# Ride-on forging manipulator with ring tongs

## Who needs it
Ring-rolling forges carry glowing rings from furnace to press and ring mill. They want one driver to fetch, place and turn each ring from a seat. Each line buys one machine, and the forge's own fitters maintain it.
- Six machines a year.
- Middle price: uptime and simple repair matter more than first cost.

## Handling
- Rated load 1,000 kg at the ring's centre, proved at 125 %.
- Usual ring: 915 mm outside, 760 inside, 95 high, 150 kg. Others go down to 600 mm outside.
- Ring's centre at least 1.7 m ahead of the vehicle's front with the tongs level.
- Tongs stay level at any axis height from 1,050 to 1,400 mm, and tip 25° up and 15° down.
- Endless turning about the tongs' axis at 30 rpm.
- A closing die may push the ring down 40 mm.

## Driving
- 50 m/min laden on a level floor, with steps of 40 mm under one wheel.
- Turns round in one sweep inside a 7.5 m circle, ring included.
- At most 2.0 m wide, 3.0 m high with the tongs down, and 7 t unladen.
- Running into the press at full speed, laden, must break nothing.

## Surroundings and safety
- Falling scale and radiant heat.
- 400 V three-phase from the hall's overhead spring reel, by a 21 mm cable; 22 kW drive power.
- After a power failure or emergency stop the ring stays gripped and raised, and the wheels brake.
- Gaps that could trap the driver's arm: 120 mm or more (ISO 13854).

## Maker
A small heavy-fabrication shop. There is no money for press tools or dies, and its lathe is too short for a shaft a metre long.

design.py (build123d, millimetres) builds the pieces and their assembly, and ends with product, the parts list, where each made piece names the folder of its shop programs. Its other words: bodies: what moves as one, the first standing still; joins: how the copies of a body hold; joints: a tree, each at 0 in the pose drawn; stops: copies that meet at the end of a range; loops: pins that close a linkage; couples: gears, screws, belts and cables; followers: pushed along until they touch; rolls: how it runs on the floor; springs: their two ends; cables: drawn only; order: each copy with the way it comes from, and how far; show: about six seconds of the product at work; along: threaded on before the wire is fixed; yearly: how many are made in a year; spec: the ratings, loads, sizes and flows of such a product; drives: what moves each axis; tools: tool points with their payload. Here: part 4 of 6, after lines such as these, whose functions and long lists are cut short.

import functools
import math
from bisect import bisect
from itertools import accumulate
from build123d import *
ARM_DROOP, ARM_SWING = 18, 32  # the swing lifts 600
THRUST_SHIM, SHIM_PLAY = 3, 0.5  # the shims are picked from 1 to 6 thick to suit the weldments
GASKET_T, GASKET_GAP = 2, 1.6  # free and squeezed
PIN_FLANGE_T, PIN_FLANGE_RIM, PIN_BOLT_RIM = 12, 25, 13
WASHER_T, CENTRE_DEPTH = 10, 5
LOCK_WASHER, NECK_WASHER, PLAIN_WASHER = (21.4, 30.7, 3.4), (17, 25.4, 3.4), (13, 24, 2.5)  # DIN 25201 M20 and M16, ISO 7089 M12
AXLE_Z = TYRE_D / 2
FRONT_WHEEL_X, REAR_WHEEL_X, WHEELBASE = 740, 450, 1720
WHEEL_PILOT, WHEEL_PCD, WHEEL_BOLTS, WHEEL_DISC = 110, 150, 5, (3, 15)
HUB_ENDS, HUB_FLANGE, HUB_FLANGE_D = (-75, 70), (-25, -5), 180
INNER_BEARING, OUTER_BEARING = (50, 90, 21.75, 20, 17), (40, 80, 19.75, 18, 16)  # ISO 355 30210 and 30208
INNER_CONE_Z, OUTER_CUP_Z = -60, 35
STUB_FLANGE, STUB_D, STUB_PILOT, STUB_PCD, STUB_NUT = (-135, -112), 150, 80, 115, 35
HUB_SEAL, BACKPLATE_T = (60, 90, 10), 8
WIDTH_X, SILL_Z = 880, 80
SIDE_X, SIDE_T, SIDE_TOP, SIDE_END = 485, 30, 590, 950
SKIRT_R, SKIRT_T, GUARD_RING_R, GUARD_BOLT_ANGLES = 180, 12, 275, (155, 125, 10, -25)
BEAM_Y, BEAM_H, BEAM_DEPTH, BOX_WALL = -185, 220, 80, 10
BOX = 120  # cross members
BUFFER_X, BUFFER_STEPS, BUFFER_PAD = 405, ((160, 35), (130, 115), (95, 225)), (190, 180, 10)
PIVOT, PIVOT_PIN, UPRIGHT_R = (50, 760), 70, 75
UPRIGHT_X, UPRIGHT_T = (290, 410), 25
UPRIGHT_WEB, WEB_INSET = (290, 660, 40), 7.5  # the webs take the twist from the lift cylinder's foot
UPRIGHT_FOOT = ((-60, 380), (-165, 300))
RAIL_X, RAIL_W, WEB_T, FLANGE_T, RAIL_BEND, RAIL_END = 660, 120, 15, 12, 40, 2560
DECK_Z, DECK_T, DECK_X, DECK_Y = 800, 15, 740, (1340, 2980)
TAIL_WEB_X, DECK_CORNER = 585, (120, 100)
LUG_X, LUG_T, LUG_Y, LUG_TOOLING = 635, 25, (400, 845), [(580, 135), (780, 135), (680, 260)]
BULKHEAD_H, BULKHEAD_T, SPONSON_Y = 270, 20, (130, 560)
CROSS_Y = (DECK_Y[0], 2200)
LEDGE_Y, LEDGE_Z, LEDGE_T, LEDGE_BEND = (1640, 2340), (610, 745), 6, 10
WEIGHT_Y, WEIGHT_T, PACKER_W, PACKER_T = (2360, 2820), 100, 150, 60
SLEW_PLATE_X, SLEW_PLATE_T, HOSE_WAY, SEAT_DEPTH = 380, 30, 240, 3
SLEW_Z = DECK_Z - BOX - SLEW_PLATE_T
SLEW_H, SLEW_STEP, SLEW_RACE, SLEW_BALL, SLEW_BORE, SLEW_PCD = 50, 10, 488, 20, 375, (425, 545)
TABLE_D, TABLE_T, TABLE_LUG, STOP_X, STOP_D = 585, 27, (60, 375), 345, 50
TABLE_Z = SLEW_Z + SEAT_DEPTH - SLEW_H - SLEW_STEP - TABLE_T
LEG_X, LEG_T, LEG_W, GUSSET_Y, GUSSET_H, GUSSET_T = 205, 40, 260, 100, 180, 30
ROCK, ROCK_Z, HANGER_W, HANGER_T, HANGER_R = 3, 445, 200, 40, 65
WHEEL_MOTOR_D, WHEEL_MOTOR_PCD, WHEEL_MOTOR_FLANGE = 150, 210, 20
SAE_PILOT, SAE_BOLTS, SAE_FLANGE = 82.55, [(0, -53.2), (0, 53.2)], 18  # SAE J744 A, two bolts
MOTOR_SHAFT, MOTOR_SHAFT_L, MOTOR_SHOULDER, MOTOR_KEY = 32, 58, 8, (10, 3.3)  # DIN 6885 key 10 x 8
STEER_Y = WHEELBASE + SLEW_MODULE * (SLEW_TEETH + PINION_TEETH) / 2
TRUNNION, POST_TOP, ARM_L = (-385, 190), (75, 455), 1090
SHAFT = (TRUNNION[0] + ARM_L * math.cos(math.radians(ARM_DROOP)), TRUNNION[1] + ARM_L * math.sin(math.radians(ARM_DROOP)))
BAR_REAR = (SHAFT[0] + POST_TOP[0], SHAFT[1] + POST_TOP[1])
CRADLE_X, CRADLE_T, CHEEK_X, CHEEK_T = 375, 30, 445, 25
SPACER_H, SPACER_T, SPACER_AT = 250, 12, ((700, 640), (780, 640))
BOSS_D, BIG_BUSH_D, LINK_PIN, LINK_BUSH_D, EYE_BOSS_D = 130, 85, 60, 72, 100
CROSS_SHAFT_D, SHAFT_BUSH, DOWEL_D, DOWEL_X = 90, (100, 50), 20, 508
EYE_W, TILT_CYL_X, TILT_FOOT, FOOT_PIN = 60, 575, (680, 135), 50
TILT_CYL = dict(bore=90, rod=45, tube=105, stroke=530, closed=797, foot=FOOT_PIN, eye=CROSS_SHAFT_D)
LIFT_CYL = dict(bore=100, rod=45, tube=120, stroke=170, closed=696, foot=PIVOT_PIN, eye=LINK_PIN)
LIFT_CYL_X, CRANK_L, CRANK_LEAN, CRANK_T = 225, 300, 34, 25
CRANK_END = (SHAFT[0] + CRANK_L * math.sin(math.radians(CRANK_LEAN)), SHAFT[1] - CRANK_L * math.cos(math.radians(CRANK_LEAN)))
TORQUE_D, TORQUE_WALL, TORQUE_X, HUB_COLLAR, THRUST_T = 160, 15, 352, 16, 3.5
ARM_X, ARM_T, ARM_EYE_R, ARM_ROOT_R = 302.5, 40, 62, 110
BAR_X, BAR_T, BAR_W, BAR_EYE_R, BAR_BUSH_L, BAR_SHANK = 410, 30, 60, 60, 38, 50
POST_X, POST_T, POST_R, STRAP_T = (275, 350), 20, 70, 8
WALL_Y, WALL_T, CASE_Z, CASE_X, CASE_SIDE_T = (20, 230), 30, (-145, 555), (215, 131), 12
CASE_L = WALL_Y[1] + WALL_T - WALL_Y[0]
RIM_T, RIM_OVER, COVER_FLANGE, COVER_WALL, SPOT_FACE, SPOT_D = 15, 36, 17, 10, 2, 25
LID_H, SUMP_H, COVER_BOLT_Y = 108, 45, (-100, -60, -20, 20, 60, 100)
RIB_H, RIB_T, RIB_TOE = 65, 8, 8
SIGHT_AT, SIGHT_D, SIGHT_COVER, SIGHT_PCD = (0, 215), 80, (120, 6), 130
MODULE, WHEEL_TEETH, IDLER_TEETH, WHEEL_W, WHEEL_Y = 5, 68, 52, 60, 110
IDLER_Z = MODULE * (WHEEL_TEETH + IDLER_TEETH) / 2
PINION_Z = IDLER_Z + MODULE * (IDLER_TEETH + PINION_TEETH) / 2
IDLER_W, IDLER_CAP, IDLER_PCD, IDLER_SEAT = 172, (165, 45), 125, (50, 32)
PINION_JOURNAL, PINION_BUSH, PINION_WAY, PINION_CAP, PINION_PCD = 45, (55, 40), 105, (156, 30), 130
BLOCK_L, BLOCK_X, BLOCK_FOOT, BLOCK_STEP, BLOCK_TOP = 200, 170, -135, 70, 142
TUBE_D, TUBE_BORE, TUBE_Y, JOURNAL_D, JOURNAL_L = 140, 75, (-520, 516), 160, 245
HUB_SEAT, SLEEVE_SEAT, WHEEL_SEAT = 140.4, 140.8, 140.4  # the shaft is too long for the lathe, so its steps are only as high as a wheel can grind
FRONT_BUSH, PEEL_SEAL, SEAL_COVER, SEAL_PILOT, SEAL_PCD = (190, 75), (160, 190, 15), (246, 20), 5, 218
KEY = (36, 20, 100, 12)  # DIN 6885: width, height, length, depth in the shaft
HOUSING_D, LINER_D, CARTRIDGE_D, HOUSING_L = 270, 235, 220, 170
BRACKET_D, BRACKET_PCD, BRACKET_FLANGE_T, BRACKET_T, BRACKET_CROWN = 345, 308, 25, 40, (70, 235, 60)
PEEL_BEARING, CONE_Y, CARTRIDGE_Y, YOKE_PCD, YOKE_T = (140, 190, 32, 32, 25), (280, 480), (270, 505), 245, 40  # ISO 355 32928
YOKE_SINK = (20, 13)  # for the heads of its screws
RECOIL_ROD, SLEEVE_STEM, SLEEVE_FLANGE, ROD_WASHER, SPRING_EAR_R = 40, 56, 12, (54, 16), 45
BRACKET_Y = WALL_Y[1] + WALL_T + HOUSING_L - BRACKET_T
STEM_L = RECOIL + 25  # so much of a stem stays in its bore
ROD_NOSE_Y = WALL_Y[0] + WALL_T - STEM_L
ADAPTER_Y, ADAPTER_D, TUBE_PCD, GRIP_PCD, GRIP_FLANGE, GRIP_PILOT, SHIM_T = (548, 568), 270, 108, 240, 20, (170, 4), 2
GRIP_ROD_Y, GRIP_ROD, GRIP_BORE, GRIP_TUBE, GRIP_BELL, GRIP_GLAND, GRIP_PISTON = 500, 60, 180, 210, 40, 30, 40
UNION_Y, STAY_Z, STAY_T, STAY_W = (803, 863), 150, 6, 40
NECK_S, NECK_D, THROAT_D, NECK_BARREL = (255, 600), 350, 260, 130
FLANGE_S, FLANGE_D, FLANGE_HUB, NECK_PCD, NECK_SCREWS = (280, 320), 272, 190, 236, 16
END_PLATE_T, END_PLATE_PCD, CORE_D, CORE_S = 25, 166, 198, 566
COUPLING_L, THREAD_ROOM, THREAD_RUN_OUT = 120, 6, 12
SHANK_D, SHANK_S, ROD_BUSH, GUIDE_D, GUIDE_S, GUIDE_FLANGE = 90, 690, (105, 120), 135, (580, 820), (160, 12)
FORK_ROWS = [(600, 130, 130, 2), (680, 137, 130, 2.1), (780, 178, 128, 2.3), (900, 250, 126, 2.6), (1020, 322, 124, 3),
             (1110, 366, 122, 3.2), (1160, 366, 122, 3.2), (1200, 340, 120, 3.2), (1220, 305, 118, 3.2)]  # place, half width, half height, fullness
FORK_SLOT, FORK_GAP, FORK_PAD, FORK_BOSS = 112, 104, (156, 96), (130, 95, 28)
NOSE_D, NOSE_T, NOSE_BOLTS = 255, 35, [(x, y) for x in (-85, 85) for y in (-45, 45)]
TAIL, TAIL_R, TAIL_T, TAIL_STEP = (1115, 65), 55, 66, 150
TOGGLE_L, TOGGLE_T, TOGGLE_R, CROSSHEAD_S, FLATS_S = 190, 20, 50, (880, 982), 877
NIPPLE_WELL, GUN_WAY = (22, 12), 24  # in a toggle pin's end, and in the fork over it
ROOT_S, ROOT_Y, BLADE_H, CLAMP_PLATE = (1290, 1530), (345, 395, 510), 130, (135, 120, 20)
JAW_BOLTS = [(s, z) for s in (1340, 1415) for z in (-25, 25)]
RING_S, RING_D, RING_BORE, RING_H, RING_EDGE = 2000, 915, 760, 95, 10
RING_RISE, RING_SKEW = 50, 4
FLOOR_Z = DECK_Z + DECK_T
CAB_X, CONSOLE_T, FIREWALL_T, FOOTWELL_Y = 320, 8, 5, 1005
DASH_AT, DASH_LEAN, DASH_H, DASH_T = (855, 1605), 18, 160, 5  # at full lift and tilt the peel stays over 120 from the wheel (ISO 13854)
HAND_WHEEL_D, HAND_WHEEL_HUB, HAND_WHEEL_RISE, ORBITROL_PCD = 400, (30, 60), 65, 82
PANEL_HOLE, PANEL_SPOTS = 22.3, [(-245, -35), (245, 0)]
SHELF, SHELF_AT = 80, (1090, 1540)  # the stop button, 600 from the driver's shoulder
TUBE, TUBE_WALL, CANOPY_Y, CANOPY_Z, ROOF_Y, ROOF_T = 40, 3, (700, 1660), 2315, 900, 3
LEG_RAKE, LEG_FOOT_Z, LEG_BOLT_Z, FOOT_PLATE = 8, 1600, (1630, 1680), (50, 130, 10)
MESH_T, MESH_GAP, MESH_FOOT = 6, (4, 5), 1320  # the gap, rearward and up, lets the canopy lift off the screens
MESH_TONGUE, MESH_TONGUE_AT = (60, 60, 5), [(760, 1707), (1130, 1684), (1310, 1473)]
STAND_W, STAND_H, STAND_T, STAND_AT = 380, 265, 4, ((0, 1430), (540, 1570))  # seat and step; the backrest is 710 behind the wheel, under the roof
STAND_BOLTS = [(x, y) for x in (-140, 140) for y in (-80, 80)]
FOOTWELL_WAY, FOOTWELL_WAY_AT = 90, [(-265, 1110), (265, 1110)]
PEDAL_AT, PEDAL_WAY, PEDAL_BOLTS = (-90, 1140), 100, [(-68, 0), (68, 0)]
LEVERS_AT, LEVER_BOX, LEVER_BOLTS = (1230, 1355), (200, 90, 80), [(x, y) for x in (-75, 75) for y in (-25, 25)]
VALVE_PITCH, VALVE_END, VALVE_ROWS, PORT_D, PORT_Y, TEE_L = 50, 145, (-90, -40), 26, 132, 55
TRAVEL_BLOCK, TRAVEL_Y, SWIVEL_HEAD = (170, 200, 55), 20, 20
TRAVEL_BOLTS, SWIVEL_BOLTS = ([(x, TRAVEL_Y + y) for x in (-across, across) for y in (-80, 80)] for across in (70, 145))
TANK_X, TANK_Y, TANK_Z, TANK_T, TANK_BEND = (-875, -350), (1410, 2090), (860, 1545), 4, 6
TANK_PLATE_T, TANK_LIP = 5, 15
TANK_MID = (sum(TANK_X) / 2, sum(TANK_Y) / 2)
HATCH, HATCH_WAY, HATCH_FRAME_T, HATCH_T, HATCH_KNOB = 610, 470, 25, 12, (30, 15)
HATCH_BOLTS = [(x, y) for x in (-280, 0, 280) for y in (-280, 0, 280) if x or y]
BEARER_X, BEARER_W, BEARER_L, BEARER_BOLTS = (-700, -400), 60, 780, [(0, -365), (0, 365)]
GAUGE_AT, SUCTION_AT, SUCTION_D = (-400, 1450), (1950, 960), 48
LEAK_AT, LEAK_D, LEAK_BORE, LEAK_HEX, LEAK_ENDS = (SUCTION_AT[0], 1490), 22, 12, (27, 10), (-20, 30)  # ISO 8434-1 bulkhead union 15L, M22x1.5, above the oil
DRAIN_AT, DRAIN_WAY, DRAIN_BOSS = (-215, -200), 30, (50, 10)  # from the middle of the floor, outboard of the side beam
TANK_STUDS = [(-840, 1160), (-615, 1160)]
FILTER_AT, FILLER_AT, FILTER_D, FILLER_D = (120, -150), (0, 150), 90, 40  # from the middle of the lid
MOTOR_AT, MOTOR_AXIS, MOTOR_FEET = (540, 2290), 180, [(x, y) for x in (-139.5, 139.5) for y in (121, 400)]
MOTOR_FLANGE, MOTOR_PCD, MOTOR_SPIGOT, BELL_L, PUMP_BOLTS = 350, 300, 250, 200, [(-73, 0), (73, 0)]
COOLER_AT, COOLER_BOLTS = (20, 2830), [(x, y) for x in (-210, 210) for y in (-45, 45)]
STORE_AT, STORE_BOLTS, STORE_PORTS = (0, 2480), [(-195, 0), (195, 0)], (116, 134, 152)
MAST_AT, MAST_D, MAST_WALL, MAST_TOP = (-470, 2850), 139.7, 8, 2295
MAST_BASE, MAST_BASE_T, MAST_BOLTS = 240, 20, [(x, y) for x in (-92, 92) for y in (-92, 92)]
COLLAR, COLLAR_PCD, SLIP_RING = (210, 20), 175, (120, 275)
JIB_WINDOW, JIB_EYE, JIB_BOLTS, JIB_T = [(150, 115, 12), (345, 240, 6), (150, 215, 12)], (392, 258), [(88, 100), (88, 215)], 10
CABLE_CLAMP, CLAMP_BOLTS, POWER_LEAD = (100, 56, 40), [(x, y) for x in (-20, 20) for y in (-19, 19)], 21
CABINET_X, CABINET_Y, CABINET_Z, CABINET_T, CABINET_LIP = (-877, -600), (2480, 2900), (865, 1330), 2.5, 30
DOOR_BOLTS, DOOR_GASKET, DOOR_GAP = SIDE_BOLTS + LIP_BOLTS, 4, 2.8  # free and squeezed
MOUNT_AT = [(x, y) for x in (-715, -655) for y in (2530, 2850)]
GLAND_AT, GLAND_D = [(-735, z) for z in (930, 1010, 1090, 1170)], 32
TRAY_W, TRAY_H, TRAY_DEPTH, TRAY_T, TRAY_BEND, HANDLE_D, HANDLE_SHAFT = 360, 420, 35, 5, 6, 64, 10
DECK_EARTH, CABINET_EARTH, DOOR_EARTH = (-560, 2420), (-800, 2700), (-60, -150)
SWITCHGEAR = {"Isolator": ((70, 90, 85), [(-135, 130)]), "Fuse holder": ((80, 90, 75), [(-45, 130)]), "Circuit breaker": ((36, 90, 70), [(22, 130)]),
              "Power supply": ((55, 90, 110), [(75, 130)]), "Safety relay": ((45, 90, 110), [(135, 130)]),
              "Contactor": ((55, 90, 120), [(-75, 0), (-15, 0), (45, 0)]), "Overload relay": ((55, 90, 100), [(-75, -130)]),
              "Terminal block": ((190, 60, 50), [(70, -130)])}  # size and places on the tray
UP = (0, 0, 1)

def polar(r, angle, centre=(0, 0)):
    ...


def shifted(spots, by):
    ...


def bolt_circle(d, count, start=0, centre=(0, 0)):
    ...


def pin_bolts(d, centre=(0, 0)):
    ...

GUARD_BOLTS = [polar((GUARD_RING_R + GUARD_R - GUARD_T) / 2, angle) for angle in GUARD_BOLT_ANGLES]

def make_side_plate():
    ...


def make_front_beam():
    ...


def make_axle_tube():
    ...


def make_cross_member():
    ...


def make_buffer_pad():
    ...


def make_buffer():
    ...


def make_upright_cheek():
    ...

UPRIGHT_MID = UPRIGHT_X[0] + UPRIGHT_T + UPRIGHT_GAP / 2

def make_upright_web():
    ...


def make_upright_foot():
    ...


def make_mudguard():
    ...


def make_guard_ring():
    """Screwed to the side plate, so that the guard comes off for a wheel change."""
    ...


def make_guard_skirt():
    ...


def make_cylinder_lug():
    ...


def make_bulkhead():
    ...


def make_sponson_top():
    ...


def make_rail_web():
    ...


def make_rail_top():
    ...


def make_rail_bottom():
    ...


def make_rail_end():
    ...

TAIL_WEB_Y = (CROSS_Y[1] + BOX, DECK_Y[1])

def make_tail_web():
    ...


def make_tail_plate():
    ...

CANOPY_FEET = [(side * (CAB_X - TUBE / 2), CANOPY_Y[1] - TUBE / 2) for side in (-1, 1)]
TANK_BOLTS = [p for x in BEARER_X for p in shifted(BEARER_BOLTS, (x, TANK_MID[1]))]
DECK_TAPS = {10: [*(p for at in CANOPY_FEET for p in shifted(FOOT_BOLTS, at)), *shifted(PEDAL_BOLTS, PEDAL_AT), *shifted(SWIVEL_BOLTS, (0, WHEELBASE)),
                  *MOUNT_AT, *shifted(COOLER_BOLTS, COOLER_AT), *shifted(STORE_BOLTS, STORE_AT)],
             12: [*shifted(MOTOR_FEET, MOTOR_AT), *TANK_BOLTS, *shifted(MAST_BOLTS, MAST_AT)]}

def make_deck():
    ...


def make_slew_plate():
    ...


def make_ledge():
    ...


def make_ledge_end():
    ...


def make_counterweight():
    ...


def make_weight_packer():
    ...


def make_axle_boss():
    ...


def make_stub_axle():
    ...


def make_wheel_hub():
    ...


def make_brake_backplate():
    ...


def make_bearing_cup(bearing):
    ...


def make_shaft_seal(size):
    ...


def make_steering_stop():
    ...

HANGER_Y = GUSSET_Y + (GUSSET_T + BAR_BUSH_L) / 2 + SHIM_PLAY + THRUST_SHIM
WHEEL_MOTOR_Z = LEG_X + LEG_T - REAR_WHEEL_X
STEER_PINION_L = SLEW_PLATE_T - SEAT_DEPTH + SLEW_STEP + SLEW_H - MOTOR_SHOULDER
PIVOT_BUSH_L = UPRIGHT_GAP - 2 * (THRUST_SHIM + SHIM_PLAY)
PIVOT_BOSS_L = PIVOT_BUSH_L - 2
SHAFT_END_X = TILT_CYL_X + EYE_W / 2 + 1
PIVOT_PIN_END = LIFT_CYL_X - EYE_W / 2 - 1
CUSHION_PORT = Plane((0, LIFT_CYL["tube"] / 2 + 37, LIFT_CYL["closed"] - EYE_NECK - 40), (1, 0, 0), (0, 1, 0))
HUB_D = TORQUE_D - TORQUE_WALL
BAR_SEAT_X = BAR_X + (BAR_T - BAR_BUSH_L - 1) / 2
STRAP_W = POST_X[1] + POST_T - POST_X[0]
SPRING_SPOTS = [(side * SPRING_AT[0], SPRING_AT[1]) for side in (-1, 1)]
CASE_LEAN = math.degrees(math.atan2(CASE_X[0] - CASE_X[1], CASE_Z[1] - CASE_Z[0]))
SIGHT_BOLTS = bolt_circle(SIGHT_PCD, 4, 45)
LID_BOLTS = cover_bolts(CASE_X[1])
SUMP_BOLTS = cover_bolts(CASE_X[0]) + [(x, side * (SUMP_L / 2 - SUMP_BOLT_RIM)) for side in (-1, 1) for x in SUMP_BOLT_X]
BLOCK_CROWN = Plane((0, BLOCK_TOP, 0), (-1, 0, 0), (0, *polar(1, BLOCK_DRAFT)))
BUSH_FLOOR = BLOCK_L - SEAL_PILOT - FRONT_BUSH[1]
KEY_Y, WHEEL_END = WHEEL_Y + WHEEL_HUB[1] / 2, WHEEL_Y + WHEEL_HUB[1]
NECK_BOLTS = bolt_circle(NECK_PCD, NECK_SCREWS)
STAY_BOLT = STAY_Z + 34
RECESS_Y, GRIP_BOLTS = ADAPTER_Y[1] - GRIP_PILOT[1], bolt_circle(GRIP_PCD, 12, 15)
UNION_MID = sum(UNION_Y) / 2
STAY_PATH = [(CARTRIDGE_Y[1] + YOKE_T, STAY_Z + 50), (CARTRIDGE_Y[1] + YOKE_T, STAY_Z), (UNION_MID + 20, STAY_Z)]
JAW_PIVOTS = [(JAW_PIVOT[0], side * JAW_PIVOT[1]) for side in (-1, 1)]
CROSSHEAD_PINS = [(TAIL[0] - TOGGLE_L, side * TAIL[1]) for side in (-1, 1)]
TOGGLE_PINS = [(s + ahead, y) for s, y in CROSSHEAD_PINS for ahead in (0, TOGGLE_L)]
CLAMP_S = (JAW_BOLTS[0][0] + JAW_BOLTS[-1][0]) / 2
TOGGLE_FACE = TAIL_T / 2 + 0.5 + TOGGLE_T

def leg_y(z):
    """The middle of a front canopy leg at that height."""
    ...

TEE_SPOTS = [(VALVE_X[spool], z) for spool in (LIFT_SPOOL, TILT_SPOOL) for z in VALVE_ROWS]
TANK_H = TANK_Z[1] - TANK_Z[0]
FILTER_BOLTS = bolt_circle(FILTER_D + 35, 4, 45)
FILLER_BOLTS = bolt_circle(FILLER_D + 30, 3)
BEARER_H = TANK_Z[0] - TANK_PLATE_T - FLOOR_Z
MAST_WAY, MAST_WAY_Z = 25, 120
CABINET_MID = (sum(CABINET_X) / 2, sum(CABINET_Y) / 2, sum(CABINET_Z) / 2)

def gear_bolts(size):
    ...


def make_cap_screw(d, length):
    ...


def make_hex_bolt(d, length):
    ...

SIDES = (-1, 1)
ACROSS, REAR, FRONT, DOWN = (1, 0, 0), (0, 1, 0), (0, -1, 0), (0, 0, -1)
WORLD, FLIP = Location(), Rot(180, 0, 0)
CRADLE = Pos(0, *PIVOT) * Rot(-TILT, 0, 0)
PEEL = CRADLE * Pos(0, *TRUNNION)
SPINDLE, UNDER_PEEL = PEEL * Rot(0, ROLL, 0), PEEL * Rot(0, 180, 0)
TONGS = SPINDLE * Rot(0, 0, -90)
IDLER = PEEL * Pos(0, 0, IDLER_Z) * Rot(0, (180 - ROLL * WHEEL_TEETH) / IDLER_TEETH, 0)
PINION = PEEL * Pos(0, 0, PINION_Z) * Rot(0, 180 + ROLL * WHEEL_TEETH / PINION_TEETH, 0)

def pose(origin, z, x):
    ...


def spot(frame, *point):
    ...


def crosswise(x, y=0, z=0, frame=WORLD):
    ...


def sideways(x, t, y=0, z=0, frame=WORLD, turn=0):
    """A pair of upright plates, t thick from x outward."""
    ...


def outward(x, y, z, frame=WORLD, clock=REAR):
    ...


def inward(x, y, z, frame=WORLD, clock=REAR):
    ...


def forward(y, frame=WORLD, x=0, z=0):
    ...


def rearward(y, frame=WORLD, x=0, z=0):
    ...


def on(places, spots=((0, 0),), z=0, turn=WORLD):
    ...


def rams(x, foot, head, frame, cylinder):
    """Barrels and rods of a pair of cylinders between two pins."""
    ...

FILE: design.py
FRONT_WHEELS = outward(FRONT_WHEEL_X, 0, AXLE_Z)
REAR_WHEELS = outward(REAR_WHEEL_X, WHEELBASE, AXLE_Z, clock=UP)
ROCKERS = [forward(WHEELBASE - HANGER_Y, z=ROCK_Z), pose((0, WHEELBASE + HANGER_Y, ROCK_Z), REAR, (-1, 0, 0))]
FOOT_SLOPE = math.degrees(math.atan2(UPRIGHT_FOOT[0][1] - UPRIGHT_FOOT[1][1], UPRIGHT_FOOT[0][0] - UPRIGHT_FOOT[1][0]))
TILT_RAMS = rams(TILT_CYL_X, TILT_FOOT, spot(CRADLE, 0, *SHAFT)[1:], WORLD, TILT_CYL)
LIFT_RAMS = rams(LIFT_CYL_X, (0, 0), CRANK_END, CRADLE, LIFT_CYL)
CRANK_X = (LIFT_CYL_X - EYE_W / 2 - 1 - CRANK_T, LIFT_CYL_X + EYE_W / 2 + 1)
STEER_MOTOR = pose((0, STEER_Y, SLEW_Z + SLEW_PLATE_T), UP, FRONT)
CASE_MID, CASE_REAR = WALL_Y[0] + CASE_L / 2, WALL_Y[1] + WALL_T
CASE_TOP, CASE_BOTTOM = PEEL * Pos(0, CASE_MID, CASE_Z[1]), PEEL * Pos(0, CASE_MID, CASE_Z[0]) * FLIP
LID, SUMP = on([CASE_TOP, CASE_BOTTOM], z=RIM_T + GASKET_GAP)
CASE_SIDES = [PEEL * pose((side * sum(CASE_X) / 2, CASE_MID, sum(CASE_Z) / 2 + 0.7), (-side * math.cos(math.radians(CASE_LEAN)), 0, -math.sin(math.radians(CASE_LEAN))), (0, -side, 0)) for side in SIDES]
SIGHTS = on(CASE_SIDES, [SIGHT_AT], turn=FLIP)
BLOCK, NECK, SHAFT_NOSE = forward(WALL_Y[0], PEEL), forward(-NECK_S[0], SPINDLE), forward(TUBE_Y[0], SPINDLE)
JAWS = [TONGS * FLIP, TONGS]
JAW_SEATS = [jaw * pose((s, ROOT_Y[2], z), REAR, ACROSS) for jaw in JAWS for s, z in JAW_BOLTS]
JAW_CLAMPS = [forward(ROOT_Y[0], jaw) for jaw in JAWS]
NOSE = TONGS * pose((FORK_ROWS[-1][0], 0, 0), ACROSS, UP)
DASH = pose((0, *DASH_AT), (0, *polar(1, DASH_LEAN)), ACROSS)
STOP_SHELF = Pos(SHELF / 2 - CAB_X, *SHELF_AT)
STAND_TOPS = [Pos(*at, FLOOR_Z + STAND_H) for at in STAND_AT]
BANK, LEVERS = STAND_TOPS[1] * Pos(0, 0, -STAND_T), crosswise(-CAB_X, *LEVERS_AT)
TANK_LID = Pos(TANK_MID[0] - TANK_LIP / 2, TANK_MID[1], TANK_Z[1])
DRAIN = Pos(*TANK_MID, TANK_Z[0] - TANK_PLATE_T) * Pos(*DRAIN_AT) * FLIP
HATCH_AT = pose((TANK_X[0], TANK_MID[1], sum(TANK_Z) / 2), (-1, 0, 0), FRONT)
GAUGE, SUCTION = forward(TANK_Y[0], WORLD, *GAUGE_AT), pose((TANK_X[1], *SUCTION_AT), ACROSS, UP)
LEAK = pose((TANK_X[1], *LEAK_AT), ACROSS, UP)
MOTOR = pose((*MOTOR_AT, FLOOR_Z + MOTOR_AXIS), REAR, ACROSS)
BELL = MOTOR * FLIP
PUMP = BELL * Pos(0, 0, BELL_L)
MAST_HEAD = Pos(*MAST_AT, MAST_TOP + COLLAR[1])
JIB = MAST_HEAD * Rot(0, 0, 180)
TRAY = pose((CABINET_X[1] - CABINET_T - TRAY_DEPTH, *CABINET_MID[1:]), (-1, 0, 0), FRONT)
DOOR = pose((CABINET_X[0], *CABINET_MID[1:]), (-1, 0, 0), FRONT)
GLANDS, CLAMP = [forward(CABINET_Y[0], WORLD, *at) for at in GLAND_AT], forward(-JIB_T / 2, JIB, *JIB_EYE)
DECK = Pos(0, 0, FLOOR_Z)

AT = {
    # Frame
    "Front beam": [crosswise(-SIDE_X, BEAM_Y + BEAM_DEPTH / 2, SILL_Z + BEAM_H / 2)],

    "Buffer pad": [forward(BEAM_Y, WORLD, side * (SIDE_X - BUFFER_PAD[0] / 2), SILL_Z + BEAM_H / 2) for side in SIDES],
    "Buffer": [forward(BEAM_Y, WORLD, side * BUFFER_X, SILL_Z + BEAM_H / 2) for side in SIDES],
    "Axle tube": [crosswise(-SIDE_X, PIVOT[0] + UPRIGHT_R + BOX / 2, SILL_Z + BOX / 2)],
    "Inner upright": sideways(UPRIGHT_X[0], UPRIGHT_T),
    "Outer upright": sideways(UPRIGHT_X[1], UPRIGHT_T),
    "Upright web": [forward(PIVOT[0] + UPRIGHT_WEB[2] / 2 + end * (UPRIGHT_R - WEB_INSET - UPRIGHT_WEB[2] / 2), WORLD, side * UPRIGHT_MID, sum(UPRIGHT_WEB[:2]) / 2) for side in SIDES for end in SIDES],
    "Upright foot": [Pos(side * UPRIGHT_MID, *UPRIGHT_FOOT[0]) * Rot(FOOT_SLOPE, 0, 0) * Pos(0, -55, -FLANGE_T - 2) for side in SIDES],
    "Side plate": sideways(SIDE_X, SIDE_T),
    "Axle boss": FRONT_WHEELS,
    "Bulkhead": [forward(y + BULKHEAD_T, WORLD, side * (LUG_X + SIDE_X + SIDE_T) / 2, z) for side in SIDES
                 for y, z in ((LUG_Y[0] + 10, SIDE_TOP - FLANGE_T - BULKHEAD_H / 2), (LUG_Y[0] + 100, SILL_Z + BULKHEAD_H / 2))],
    "Cylinder lug": sideways(LUG_X, LUG_T),
    "Sponson top": [Pos(side * (RAIL_X + SIDE_X + SIDE_T) / 2, sum(SPONSON_Y) / 2, SIDE_TOP - FLANGE_T) for side in SIDES],
    "Inner rail web": sideways(RAIL_X, WEB_T),
    "Outer rail web": sideways(RAIL_X + RAIL_W - WEB_T, WEB_T),
    "Rail top": sideways(RAIL_X + WEB_T, RAIL_W - 2 * WEB_T),
    "Rail bottom": sideways(RAIL_X + WEB_T, RAIL_W - 2 * WEB_T),
    "Cross member": [crosswise(-RAIL_X, y + BOX / 2, DECK_Z - BOX / 2) for y in CROSS_Y],
    "Slew plate": [Pos(0, 0, SLEW_Z)],
    "Steering stop": [Pos(side * STOP_X, WHEELBASE + (TABLE_LUG[0] + STOP_D) / 2, TABLE_Z) for side in SIDES],
    "Deck": [Pos(0, 0, DECK_Z)],
    "Rail end": [forward(RAIL_END + FLANGE_T, WORLD, side * (RAIL_X + RAIL_W / 2), DECK_Z - BOX / 2) for side in SIDES],
    "Tail web": sideways(TAIL_WEB_X, WEB_T, sum(TAIL_WEB_Y) / 2, DECK_Z - BOX / 2),
    "Tail plate": [forward(DECK_Y[1] + WEB_T, z=FLOOR_Z - (BOX + DECK_T) / 2)],
    "Ledge": [pose((-WIDTH_X, LEDGE_Y[0], 0), REAR, (-1, 0, 0)), forward(LEDGE_Y[1], x=WIDTH_X)],
    "Ledge end": [pose((-WIDTH_X, LEDGE_Y[0] - LEDGE_T, 0), REAR, (-1, 0, 0)), forward(LEDGE_Y[0], x=WIDTH_X)],
    "Weight packer": [Pos(side * (RAIL_X + WEB_T - PACKER_W / 2), sum(WEIGHT_Y) / 2, DECK_Z - BOX - PACKER_T) for side in SIDES],
    "Counterweight": [Pos(0, sum(WEIGHT_Y) / 2, DECK_Z - BOX - PACKER_T - WEIGHT_T)],
    "Mudguard": sideways(SIDE_X + SIDE_T, WIDTH_X - SIDE_X - SIDE_T, z=AXLE_Z),
    "Guard ring": sideways(SIDE_X + SIDE_T, WEB_T, z=AXLE_Z),
    "Guard skirt": sideways(WIDTH_X - SKIRT_T, SKIRT_T, z=AXLE_Z),
    "Guard bolt": [inward(SIDE_X, y, AXLE_Z + z)[k] for k in (0, 1) for y, z in GUARD_BOLTS],
    # Wheels
    "Stub axle": FRONT_WHEELS,
    "Brake backplate": FRONT_WHEELS,
    "Axle screw": on(FRONT_WHEELS, bolt_circle(STUB_PCD, 6), STUB_FLANGE[1] + BACKPLATE_T),
    "Wheel hub": FRONT_WHEELS,
    "Hub seal": on(FRONT_WHEELS, z=HUB_ENDS[0]),
    "Inner hub cup": on(FRONT_WHEELS, z=INNER_CONE_Z + INNER_BEARING[2], turn=FLIP),
    "Inner hub cone": on(FRONT_WHEELS, z=INNER_CONE_Z + INNER_BEARING[2], turn=FLIP),
    "Outer hub cup": on(FRONT_WHEELS, z=OUTER_CUP_Z),
    "Outer hub cone": on(FRONT_WHEELS, z=OUTER_CUP_Z),
    "Axle nut": on(FRONT_WHEELS, z=OUTER_CUP_Z + OUTER_BEARING[2]),
    "Hub cap": on(FRONT_WHEELS, z=HUB_ENDS[1]),
    "Brake drum": FRONT_WHEELS,
    "Wheel rim": FRONT_WHEELS + REAR_WHEELS,
    "Tyre": FRONT_WHEELS + REAR_WHEELS,
    "Wheel bolt": on(FRONT_WHEELS + REAR_WHEELS, bolt_circle(WHEEL_PCD, WHEEL_BOLTS), WHEEL_DISC[1]),
    # Turntable
    "Slewing inner ring": [Pos(0, WHEELBASE, SLEW_Z + SEAT_DEPTH)],
    "Slewing gear ring": [Pos(0, WHEELBASE, TABLE_Z + TABLE_T)],
    "Slewing screw": on([Pos(0, WHEELBASE, SLEW_Z)], bolt_circle(SLEW_PCD[0], 12, 15), SEAT_DEPTH + 17 - SLEW_H, FLIP),
    "Turntable": [Pos(0, WHEELBASE, TABLE_Z)],
    "Turntable screw": on([Pos(0, WHEELBASE, TABLE_Z)], bolt_circle(SLEW_PCD[1], 12, 15), 0, FLIP),
    "Wheel leg": sideways(LEG_X, LEG_T, WHEELBASE, AXLE_Z),
    "Leg gusset": [forward(WHEELBASE + y, z=ROCK_Z) for y in (-GUSSET_Y, GUSSET_Y + GUSSET_T)],
    "Axle hanger": ROCKERS,
    "Axle bush": on(ROCKERS, z=-THRUST_SHIM - SHIM_PLAY - BAR_BUSH_L),
    "Axle shim": on(ROCKERS, z=-THRUST_SHIM),
    "Axle pin": on(ROCKERS, z=HANGER_T),
    "Wheel motor case": REAR_WHEELS,
    "Wheel motor hub": REAR_WHEELS,
    "Wheel motor screw": on(REAR_WHEELS, bolt_circle(WHEEL_MOTOR_PCD, 6), WHEEL_MOTOR_Z + WHEEL_MOTOR_FLANGE),
    "Steering motor case": [STEER_MOTOR],
    "Steering motor shaft": [STEER_MOTOR],
    "Steering motor screw": on([STEER_MOTOR], SAE_BOLTS, SAE_FLANGE),
    "Steering pinion": on([STEER_MOTOR], z=-MOTOR_SHOULDER - STEER_PINION_L),
    "Pinion washer": on([STEER_MOTOR], z=-MOTOR_SHOULDER - STEER_PINION_L, turn=FLIP),
    "Pinion screw": on([STEER_MOTOR], z=-MOTOR_SHOULDER - STEER_PINION_L - WASHER_T, turn=FLIP),
    # Cradle
    "Cradle plate": sideways(CRADLE_X, CRADLE_T, frame=CRADLE),
    "Cradle cheek": sideways(CHEEK_X, CHEEK_T, frame=CRADLE),
    "Cheek spacer": [forward(y + SPACER_T, CRADLE, side * (CHEEK_X + CRADLE_X + CRADLE_T) / 2, z + SPACER_H / 2) for side in SIDES for y, z in SPACER_AT],
    "Pivot boss": outward(UPRIGHT_MID - PIVOT_BOSS_L / 2, 0, 0, CRADLE),
    "Shaft boss": outward(CRADLE_X, *SHAFT, CRADLE),
    "Bar boss": outward(CRADLE_X, *BAR_REAR, CRADLE),
    "Pivot bush": outward(UPRIGHT_MID - PIVOT_BUSH_L / 2, 0, 0, CRADLE),
    "Pivot shim": outward(UPRIGHT_X[0] + UPRIGHT_T, *PIVOT) + inward(UPRIGHT_X[1], *PIVOT),
    "Cross shaft": [crosswise(0, *SHAFT, CRADLE)],
    "Shaft dowel": [rearward(SHAFT[0], CRADLE, side * DOWEL_X, SHAFT[1]) for side in SIDES],
    "Shaft washer": outward(SHAFT_END_X, *SHAFT, CRADLE),
    "Shaft shim": inward(CRADLE_X, *SHAFT, CRADLE),
    "Pivot pin": outward(UPRIGHT_X[1] + UPRIGHT_T, *PIVOT),
    "Pivot spacer": outward(LIFT_CYL_X + EYE_W / 2 + 0.5, *PIVOT),
    "Pivot washer": inward(PIVOT_PIN_END, *PIVOT),
    "Foot pin": inward(SIDE_X, *TILT_FOOT),
    "Foot spacer": outward(SIDE_X + SIDE_T + 0.5, *TILT_FOOT) + inward(LUG_X - 0.5, *TILT_FOOT),
    "Tilt barrel": TILT_RAMS[0],
    "Tilt rod": TILT_RAMS[1],
    "Tilt eye": TILT_RAMS[1],
    # Lift
    "Torque tube": [crosswise(0, *SHAFT, CRADLE)],
    "Lift hub": outward(TORQUE_X, *SHAFT, CRADLE, UP),
    "Shaft bush": outward(TORQUE_X + HUB_COLLAR, *SHAFT, CRADLE, UP),
    "Hub nipple": [CRADLE * Pos(side * (TORQUE_X + HUB_COLLAR / 2), SHAFT[0], SHAFT[1] + HUB_D / 2) for side in SIDES],
    "Inner crank": sideways(CRANK_X[0], CRANK_T, *SHAFT, CRADLE, CRANK_LEAN - 90),
    "Outer crank": sideways(CRANK_X[1], CRANK_T, *SHAFT, CRADLE, CRANK_LEAN - 90),
    "Crank pin": inward(CRANK_X[0], *CRANK_END, CRADLE, (0, *polar(1, CRANK_LEAN - 90))),
    "Lift arm": sideways(ARM_X, ARM_T, *SHAFT, CRADLE, ARM_DROOP),
    "Arm bush": outward(POST_X[0] + POST_T + THRUST_SHIM + SHIM_PLAY, 0, 0, PEEL),
    "Arm shim": outward(POST_X[0] + POST_T, 0, 0, PEEL) + inward(POST_X[1], 0, 0, PEEL),
    "Arm pin": outward(POST_X[1] + POST_T, 0, 0, PEEL),
    "Lift barrel": LIFT_RAMS[0],
    "Lift rod": LIFT_RAMS[1],
    "Lift eye": LIFT_RAMS[1],
    "Lift cushion": [barrel * CUSHION_PORT.location for barrel in LIFT_RAMS[0]],
    "Top bar": sideways(BAR_X, BAR_T, *BAR_REAR, CRADLE, ARM_DROOP),
    "Bar bush": [outward(BAR_SEAT_X + 0.5, *at, frame)[k] for k in (0, 1) for at, frame in ((BAR_REAR, CRADLE), (POST_TOP, PEEL))],
    "Cheek pin": outward(CHEEK_X + CHEEK_T, *BAR_REAR, CRADLE),
    "Bar pin": outward(BAR_SEAT_X, *POST_TOP, PEEL),
    "Bar nipple": outward(BAR_SEAT_X + BAR_BUSH_L + 1 + PIN_FLANGE_T, *POST_TOP, PEEL),
    "Bar washer": inward(POST_X[0], *POST_TOP, PEEL),
    # Peel housing
    "Inner post": sideways(POST_X[0], POST_T, frame=PEEL),
    "Outer post": sideways(POST_X[1], POST_T, frame=PEEL),
    "Post boss": outward(POST_X[0] + POST_T, *POST_TOP, PEEL),
    "Post strap": sideways(POST_X[0], STRAP_W, frame=PEEL),
    "Front wall": [forward(WALL_Y[0] + WALL_T, PEEL)],
    "Rear wall": [forward(CASE_REAR, PEEL)],
    "Case side": CASE_SIDES,
    "Inspection gasket": SIGHTS,
    "Inspection cover": on(SIGHTS, z=GASKET_GAP),
    "Inspection screw": on(SIGHTS, SIGHT_BOLTS, GASKET_GAP + SIGHT_COVER[1]),
    "Top rim": [CASE_TOP],
    "Rim rib": [forward((a + b + RIB_T) / 2, CASE_TOP * Rot(0, 0, turn)) for turn in (180, 0) for a, b in zip(COVER_BOLT_Y, COVER_BOLT_Y[1:])],
    "Bottom rim": [CASE_BOTTOM],
    "Lid gasket": on([CASE_TOP], z=RIM_T),
    "Sump gasket": on([CASE_BOTTOM], z=RIM_T),
    "Case lid": [LID],
    "Case sump": [SUMP],
    "Lid screw": on([LID], LID_BOLTS, COVER_FLANGE - SPOT_FACE),
    "Sump screw": on([SUMP], SUMP_BOLTS, COVER_FLANGE - SPOT_FACE),
    "Case plug": on([SUMP], z=SUMP_H - SPOT_FACE),
    "Case breather": on([LID], z=LID_H - SPOT_FACE),
    "Bearing block": [BLOCK],
    "Cap nipple": [BLOCK * BLOCK_CROWN.location * Pos(0, BUSH_FLOOR + FRONT_BUSH[1] / 2, 0.3), BLOCK * Pos(0, IDLER_Z, IDLER_CAP[1]), BLOCK * Pos(0, PINION_Z, PINION_CAP[1])],
    "Front bush": on([BLOCK], z=BUSH_FLOOR),
    "Seal cover": on([BLOCK], z=BLOCK_L),
    "Front seal": on([BLOCK], z=BLOCK_L + SEAL_COVER[1], turn=FLIP),
    "Front scraper": on([BLOCK], z=BLOCK_L + SEAL_COVER[1]),
    "Seal cover screw": on([BLOCK], bolt_circle(SEAL_PCD, 4, 45), BLOCK_L + SEAL_COVER[1] - 11),
    "Rear housing": [rearward(CASE_REAR, UNDER_PEEL)],
    "Housing liner": [rearward(CASE_REAR, UNDER_PEEL)],
    "Housing wiper": [forward(CASE_REAR + HOUSING_L, PEEL)],
    "Housing nipple": [UNDER_PEEL * Pos(0, CASE_REAR + HOUSING_L / 2, HOUSING_D / 2)],
    "Housing flange": [forward(BRACKET_Y, PEEL)],
    "Spring bracket": [forward(BRACKET_Y + BRACKET_T, PEEL)],
    "Bracket screw": on([rearward(BRACKET_Y + BRACKET_T, PEEL)], bolt_circle(BRACKET_PCD, 6, 30)),
    # Rotation and recoil
    "Gear wheel": [rearward(WHEEL_Y, SPINDLE)],
    "Idler": [rearward(CASE_MID - IDLER_W / 2, IDLER)],
    "Idler bush": [forward(CASE_MID - IDLER_W / 2, IDLER), rearward(CASE_MID + IDLER_W / 2, IDLER)],
    "Idler axle": [forward(WALL_Y[0], PEEL, z=IDLER_Z)],
    "Axle plug": [rearward(CASE_REAR, PEEL, z=IDLER_Z)],
    "Idler cap": [forward(WALL_Y[0], PEEL, z=IDLER_Z)],
    "Idler screw": on([BLOCK], bolt_circle(IDLER_PCD, 4, 45, (0, IDLER_Z)), IDLER_CAP[1] - 15),
    "Rotation pinion": [rearward(CASE_REAR - MOTOR_SHOULDER, PINION) * FLIP],
    "Pinion cap": [forward(WALL_Y[0], PEEL, z=PINION_Z)],
    "Pinion bush": [forward(WALL_Y[0] + WALL_T, PEEL, z=PINION_Z)],
    "Pinion cap screw": on([BLOCK], bolt_circle(PINION_PCD, 4, 45, (0, PINION_Z)), PINION_CAP[1] - 12),
    "Rotation motor case": [rearward(CASE_REAR, UNDER_PEEL, z=-PINION_Z)],
    "Rotation motor shaft": [rearward(CASE_REAR, PINION)],
    "Rotation motor screw": on([rearward(CASE_REAR, PEEL, z=PINION_Z)], SAE_BOLTS, SAE_FLANGE),
    "Hollow shaft": [rearward(0, SPINDLE)],
    "Shaft key": [SPINDLE * pose((0, KEY_Y, WHEEL_SEAT / 2 - KEY[3]), UP, REAR)],
    "Tong flange": [forward(-FLANGE_S[0], SPINDLE)],
    "End plate": [SHAFT_NOSE],
    "Shaft end screw": on([SHAFT_NOSE], bolt_circle(TUBE_PCD, 8, 22.5), END_PLATE_T),
    "Hub end screw": on([SHAFT_NOSE], bolt_circle(END_PLATE_PCD, 8), END_PLATE_T),
    "Journal sleeve": [rearward(-FLANGE_S[0], SPINDLE)],
    "Front spacer": [rearward(JOURNAL_L - FLANGE_S[0], SPINDLE)],
    "Rear spacer": [rearward(WHEEL_END, SPINDLE)],
    "Cone spacer": [rearward(CONE_Y[0] + PEEL_BEARING[2], SPINDLE)],
    "Bearing cartridge": [rearward(0, PEEL)],
    "Peel cup": [forward(CONE_Y[0] + PEEL_BEARING[2], PEEL), rearward(CONE_Y[1] - PEEL_BEARING[2], PEEL)],
    "Peel cone": [forward(CONE_Y[0] + PEEL_BEARING[2], PEEL), rearward(CONE_Y[1] - PEEL_BEARING[2], PEEL)],
    "Rear seal": [forward(CARTRIDGE_Y[1], PEEL)],
    "Recoil yoke": [forward(CARTRIDGE_Y[1] + YOKE_T, PEEL)],
    "Yoke screw": on([rearward(CARTRIDGE_Y[1] + YOKE_T - YOKE_SINK[1], PEEL)], bolt_circle(YOKE_PCD, 6, 30)),
    "Recoil rod": [rearward(ROD_NOSE_Y, PEEL, *at) for at in SPRING_SPOTS],
    "Front sleeve": [rearward(WALL_Y[0] + WALL_T, PEEL, *at) for at in SPRING_SPOTS],
    "Rear sleeve": [forward(BRACKET_Y, PEEL, *at) for at in SPRING_SPOTS],
    "Recoil spring": [rearward(WALL_Y[0] + WALL_T + SLEEVE_FLANGE, PEEL, *at) for at in SPRING_SPOTS],
    "Rod washer": [forward(ROD_NOSE_Y, PEEL, *at) for at in SPRING_SPOTS],
    "Rod front screw": [forward(ROD_NOSE_Y - ROD_WASHER[1], PEEL, *at) for at in SPRING_SPOTS],
    "Rod collar": [rearward(BRACKET_Y + STEM_L, PEEL, *at) for at in SPRING_SPOTS],
    "Rod rear screw": [rearward(CARTRIDGE_Y[1] + YOKE_T, PEEL, *at) for at in SPRING_SPOTS],
    # Grip
    "Bearing shim": [rearward(TUBE_Y[1], SPINDLE)],
    "Cylinder adapter": [rearward(0, SPINDLE)],
    "Adapter screw": on([rearward(RECESS_Y - 17, SPINDLE)], bolt_circle(TUBE_PCD, 8, 22.5)),
    "Grip barrel": [rearward(0, SPINDLE)],
    "Grip piston": [rearward(0, SPINDLE)],
    "Grip screw": on([rearward(ADAPTER_Y[1] + GRIP_FLANGE, SPINDLE)], GRIP_BOLTS),
    "Rotary union": [rearward(0, UNDER_PEEL)],
    "Union stay": [crosswise(-STAY_W / 2, frame=UNDER_PEEL)],
    "Stay screw": [rearward(STAY_PATH[0][0] + STAY_T, UNDER_PEEL, z=STAY_BOLT), UNDER_PEEL * Pos(0, UNION_MID, STAY_Z + STAY_T)],
    "Draw rod": [rearward(-SHANK_S, SPINDLE)],
    "Draw stud": [rearward(-SHANK_S, SPINDLE)],
    "Rod coupling": [rearward(GRIP_ROD_Y - COUPLING_L, SPINDLE)],
    "Rod guide": [forward(0, SPINDLE)],
    "Rod bush": [rearward(-GUIDE_S[1], SPINDLE)],
    "Tong neck": [NECK],
    "Neck washer": on([NECK], NECK_BOLTS, FLANGE_S[0] - NECK_S[0], FLIP),
    "Neck bolt": on([NECK], NECK_BOLTS, FLANGE_S[0] - NECK_S[0] - NECK_WASHER[2], FLIP),
    "Tong fork": [TONGS],
    "Fork boss": on([TONGS, TONGS * FLIP], JAW_PIVOTS, FORK_PAD[1]),
    "Nose plate": [NOSE],
    "Nose screw": on([NOSE], NOSE_BOLTS, NOSE_T - 17),
    "Crosshead": [forward(0, SPINDLE)],
    "Toggle": [TONGS * Pos(*at, z) for at in CROSSHEAD_PINS for z in (-TOGGLE_FACE, TOGGLE_FACE - TOGGLE_T)],
    "Toggle pin": on([TONGS], TOGGLE_PINS),
    "Toggle nipple": on([TONGS], TOGGLE_PINS, TOGGLE_FACE - NIPPLE_WELL[1]),
    "Toggle bush": on([TONGS], TOGGLE_PINS, -TAIL_T / 2),
    "Jaw lever": JAWS,
    "Jaw": JAWS,
    "Jaw clamp": JAW_CLAMPS,
    "Nut guard": [clamp * pose((CLAMP_S + CLAMP_PLATE[0] / 2, 0, 0), ACROSS, UP) for clamp in JAW_CLAMPS],
    "Jaw washer": JAW_SEATS,
    "Jaw bolt": on(JAW_SEATS, z=LOCK_WASHER[2]),
    "Jaw nut": on(JAW_CLAMPS, JAW_BOLTS, CLAMP_PLATE[2]),
    "Jaw bush": on([TONGS], JAW_PIVOTS, 1 - FORK_GAP / 2),
    "Jaw pin": on([TONGS], JAW_PIVOTS, FORK_PAD[1] + FORK_BOSS[2]),
    "Hot ring": [TONGS * Pos(RING_S, 0, RING_RISE) * Rot(RING_SKEW, 0, 0)],
    # Driver's place
    "Console side": sideways(CAB_X, CONSOLE_T),
    "Firewall": [crosswise(-CAB_X)],
    "Dash": [DASH],
    "Steering unit": [DASH],
    "Steering shaft": [DASH],
    "Steering unit screw": on([DASH], bolt_circle(ORBITROL_PCD, 4, 45), DASH_T),
    "Steering wheel": [DASH],
    "Steering wheel nut": on([DASH], z=HAND_WHEEL_HUB[1]),
    "Button shelf": [STOP_SHELF],
    "Stop button": on([STOP_SHELF], z=DASH_T),
    "Start button": on([DASH], PANEL_SPOTS[:1], DASH_T),
    "Pressure gauge": on([DASH], PANEL_SPOTS[1:], DASH_T),
    "Panel nut": on([STOP_SHELF], turn=FLIP) + on([DASH], PANEL_SPOTS, 0, FLIP),
    "Stand": [forward(y + STAND_W / 2, WORLD, x, FLOOR_Z) for x, y in STAND_AT],
    "Stand screw": on(STAND_TOPS[:1], STAND_BOLTS, -STAND_T, FLIP) + on(STAND_TOPS[1:], STAND_BOLTS),
    "Seat": STAND_TOPS[:1],
    "Valve bank": [BANK],
    "Port tee": [forward(-PORT_Y, BANK, x, z) * Rot(0, 0, 180 * (x < 0)) for x, z in TEE_SPOTS],
    "Swivel spindle": on([DECK], [(0, WHEELBASE)]),
    "Swivel housing": [Pos(0, WHEELBASE, 0)],
    "Travel block": on([DECK], [(0, WHEELBASE)]),
    "Travel block screw": on([DECK], shifted(TRAVEL_BOLTS, (0, WHEELBASE)), SWIVEL_HEAD + TRAVEL_BLOCK[2]),
    "Lever console": [LEVERS],
    "Console screw": on([LEVERS], LEVER_BOLTS, -CONSOLE_T, FLIP),
    "Pedal valve": on([DECK], [PEDAL_AT]),
    "Footwell grommet": on([DECK], FOOTWELL_WAY_AT),
    "Canopy side": [rearward(CANOPY_Y[0], WORLD, x, CANOPY_Z + TUBE / 2) for x, _ in CANOPY_FEET],
    "Canopy rail": [crosswise(TUBE - CAB_X, y + TUBE / 2, CANOPY_Z + TUBE / 2) for y in (CANOPY_Y[0], ROOF_Y, CANOPY_Y[1] - TUBE)],
    "Canopy roof": [Pos(0, (ROOF_Y + CANOPY_Y[1]) / 2, CANOPY_Z + TUBE)],
    "Cab mesh": sideways(CAB_X, MESH_T)[:1],
    "Mesh tongue": [crosswise(-CAB_X, *at) for at in MESH_TONGUE_AT],
    "Front leg": [Pos(x, leg_y(LEG_FOOT_Z), LEG_FOOT_Z) * Rot(-LEG_RAKE, 0, 0) for x, _ in CANOPY_FEET],
    "Leg sleeve": [outward(CAB_X - TUBE, leg_y(z), z)[k] for k in (0, 1) for z in LEG_BOLT_Z],
    "Rear leg": on([DECK], CANOPY_FEET, FOOT_PLATE[2]),
    "Leg foot": on([DECK], CANOPY_FEET),
    "Leg bolt": [outward(CAB_X + CONSOLE_T, leg_y(z), z)[k] for k in (0, 1) for z in LEG_BOLT_Z],
    "Leg nut": [inward(CAB_X - TUBE, leg_y(z), z)[k] for k in (0, 1) for z in LEG_BOLT_Z],
    "Deck bolt": on([DECK], [at for at in DECK_TAPS[10] if at not in MOUNT_AT], FOOT_PLATE[2]),
    # Tank and power unit
    "Tank outer wall": [Pos(0, 0, TANK_Z[0])],
    "Tank inner wall": [Pos(0, 0, TANK_Z[0])],
    "Tank floor": [Pos(*TANK_MID, TANK_Z[0] - TANK_PLATE_T)],
    "Drain boss": [DRAIN],
    "Drain plug": on([DRAIN], z=DRAIN_BOSS[1]),
    "Tank baffle": [forward(TANK_MID[1], WORLD, TANK_MID[0], TANK_Z[0] + (TANK_H - 200) / 2)],
    "Tank lid": [TANK_LID],
    "Tank bearer": [Pos(x, TANK_MID[1], FLOOR_Z) for x in BEARER_X],
    "Tank washer": on([DECK], TANK_BOLTS, BEARER_H),
    "Tank bolt": on([DECK], TANK_BOLTS, BEARER_H + PLAIN_WASHER[2]),
    "Hatch frame": on([HATCH_AT], z=-TANK_T - HATCH_FRAME_T),
    "Hatch gasket": [HATCH_AT],
    "Hatch cover": [HATCH_AT],
    "Hatch knob": on([HATCH_AT], z=HATCH_T),
    "Hatch bolt": on([HATCH_AT], HATCH_BOLTS, HATCH_T),
    "Tank stud": on([forward(TANK_Y[0])], TANK_STUDS),
    "Return filter": [TANK_LID * pose((*FILTER_AT, 2 * TANK_PLATE_T), UP, REAR)],

    "Filter screw": on([TANK_LID], shifted(FILTER_BOLTS, FILTER_AT), 2 * TANK_PLATE_T + 10),
    "Filler cap": on([TANK_LID], [FILLER_AT], 2 * TANK_PLATE_T),
    "Filler screw": on([TANK_LID], shifted(FILLER_BOLTS, FILLER_AT), 2 * TANK_PLATE_T + 5),
    "Level gauge": [GAUGE],
    "Gauge nut": on([GAUGE], z=-TANK_T, turn=FLIP),
    "Suction valve": [SUCTION],
    "Suction nut": on([SUCTION], z=-TANK_T, turn=FLIP),
    "Leak oil union": [LEAK],
    "Leak oil nut": on([LEAK], z=-TANK_T, turn=FLIP),
    "Pump motor": [MOTOR],
    "Motor rotor": [MOTOR],
    "Motor bolt": on([DECK], shifted(MOTOR_FEET, MOTOR_AT), 22),
    "Bell housing": [BELL],
    "Bell screw": on([BELL], bolt_circle(MOTOR_PCD, 4, 45), 22),
    "Bell nut": on([MOTOR], bolt_circle(MOTOR_PCD, 4, 45), 18),
    "Coupling": [BELL],
    "Pump": [PUMP],
    "Pump shaft": [PUMP],
    "Pump screw": on([PUMP], PUMP_BOLTS, 15),
    "Oil cooler": on([DECK], [COOLER_AT]),
    "Accumulators": on([DECK], [STORE_AT]),
    # Mast and cabinet
    "Mast base": on([DECK], [MAST_AT]),
    "Mast tube": on([DECK], [MAST_AT], MAST_BASE_T),
    "Mast collar": [Pos(*MAST_AT, MAST_TOP)],
    "Mast bolt": on([DECK], shifted(MAST_BOLTS, MAST_AT), MAST_BASE_T),
    "Mast grommet": [forward(MAST_AT[1] - MAST_D / 2, WORLD, MAST_AT[0], FLOOR_Z + MAST_BASE_T + MAST_WAY_Z)],
    "Slip ring stator": [MAST_HEAD],
    "Slip ring rotor": [JIB],
    "Slip ring screw": on([MAST_HEAD], bolt_circle(COLLAR_PCD, 4, 45), 12),
    "Cable jib": [forward(JIB_T / 2, JIB)],
    "Jib bolt": on([forward(-JIB_T / 2, JIB)], JIB_BOLTS),
    "Cable clamp": [CLAMP],
    "Clamp screw": on([CLAMP], CLAMP_BOLTS, CABLE_CLAMP[2]),
    "Rubber mount": on([DECK], MOUNT_AT),
    "Mount screw": on([Pos(0, 0, CABINET_Z[0] + CABINET_T)], MOUNT_AT),
    "Cabinet floor": [Pos(*CABINET_MID[:2], CABINET_Z[0])],
    "Cabinet shell": [Pos(0, 0, CABINET_Z[0] + CABINET_T)],
    "Cabinet top": [Pos(*CABINET_MID[:2], CABINET_Z[1] - CABINET_T)],
    "Cabinet lip": [DOOR * Rot(0, 0, turn) * Pos(0, 0, -CABINET_T) for turn in (0, 180)],
    "Gear tray": [TRAY * pose((0, -TRAY_H / 2, 0), REAR, (-1, 0, 0))],
    "Door gasket": [DOOR],
    "Cabinet door": on([DOOR], z=DOOR_GAP),
    "Door handle": on([DOOR], SWITCHGEAR["Isolator"][1], DOOR_GAP + CABINET_T),
    "Handle nut": on([DOOR], SWITCHGEAR["Isolator"][1], DOOR_GAP, FLIP),
    "Door screw": on([DOOR], DOOR_BOLTS, DOOR_GAP + CABINET_T),
    "Door nut": on([DOOR], DOOR_BOLTS, -CABINET_T, FLIP),
    "Earth stud": [DECK * Pos(*DECK_EARTH), Pos(*CABINET_EARTH, CABINET_Z[0] + CABINET_T), DOOR * Pos(*DOOR_EARTH, DOOR_GAP) * FLIP],
    "Cable gland": GLANDS,
    "Gland nut": on(GLANDS, z=-CABINET_T, turn=FLIP),
    **{name: on([TRAY], places) for name, (_, places) in SWITCHGEAR.items()},
    "Tray screw": on([TRAY], [p for size, places in SWITCHGEAR.values() for at in places for p in shifted(gear_bolts(size), at)], 5),
}
PINS = {"Pivot pin": PIVOT_PIN, "Foot pin": FOOT_PIN, "Crank pin": LINK_PIN, "Cheek pin": LINK_PIN, "Arm pin": LINK_PIN, "Jaw pin": PIVOT_PIN, "Axle pin": LINK_PIN}
AT["Pin screw"] = [place for name, d in PINS.items() for place in on(AT[name], pin_bolts(d), PIN_FLANGE_T)]
AT["Grease nipple"] = [place for name in PINS for place in on(AT[name], z=PIN_FLANGE_T)]
AT["End bolt"] = on(AT["Pivot washer"] + AT["Shaft washer"] + AT["Bar washer"], z=WASHER_T)


def placed(name, piece):
    return [place * piece for place in AT[name]]


if __name__ == "__main__":
    assembly = Compound(children=[
        *placed("Front beam", make_front_beam()),  # Front beam
        *placed("Buffer pad", make_buffer_pad()),  # Buffer pad
        *placed("Buffer", make_buffer()),  # Buffer
        *placed("Axle tube", make_axle_tube()),  # Axle tube
        *placed("Inner upright", make_upright_cheek()),  # Inner upright
        *placed("Outer upright", make_upright_cheek()),  # Outer upright
        *placed("Upright web", make_upright_web()),  # Upright web
        *placed("Upright foot", make_upright_foot()),  # Upright foot
        *placed("Side plate", make_side_plate()),  # Side plate
        *placed("Axle boss", make_axle_boss()),  # Axle boss
        *placed("Bulkhead", make_bulkhead()),  # Bulkhead
        *placed("Cylinder lug", make_cylinder_lug()),  # Cylinder lug
        *placed("Sponson top", make_sponson_top()),  # Sponson top
        *placed("Inner rail web", make_rail_web()),  # Inner rail web
        *placed("Outer rail web", make_rail_web()),  # Outer rail web
        *placed("Rail top", make_rail_top()),  # Rail top
        *placed("Rail bottom", make_rail_bottom()),  # Rail bottom
        *placed("Cross member", make_cross_member()),  # Cross member
        *placed("Slew plate", make_slew_plate()),  # Slew plate
        *placed("Steering stop", make_steering_stop()),  # Steering stop
        *placed("Deck", make_deck()),  # Deck
        *placed("Rail end", make_rail_end()),  # Rail end
        *placed("Tail web", make_tail_web()),  # Tail web
        *placed("Tail plate", make_tail_plate()),  # Tail plate
        *placed("Ledge", make_ledge()),  # Ledge
        *placed("Ledge end", make_ledge_end()),  # Ledge end
        *placed("Weight packer", make_weight_packer()),  # Weight packer
        *placed("Counterweight", make_counterweight()),  # Counterweight
        *placed("Mudguard", make_mudguard()),  # Mudguard
        *placed("Guard ring", make_guard_ring()),  # Guard ring
        *placed("Guard skirt", make_guard_skirt()),  # Guard skirt
        *placed("Guard bolt", make_hex_bolt(12, 45)),  # Guard bolt
        *placed("Stub axle", make_stub_axle()),  # Stub axle
        *placed("Brake backplate", make_brake_backplate()),  # Brake backplate
        *placed("Axle screw", make_cap_screw(12, 55)),  # Axle screw
        *placed("Wheel hub", make_wheel_hub()),  # Wheel hub
        *placed("Hub seal", make_shaft_seal(HUB_SEAL)),  # Hub seal
        *placed("Inner hub cup", make_bearing_cup(INNER_BEARING)),  # Inner hub cup
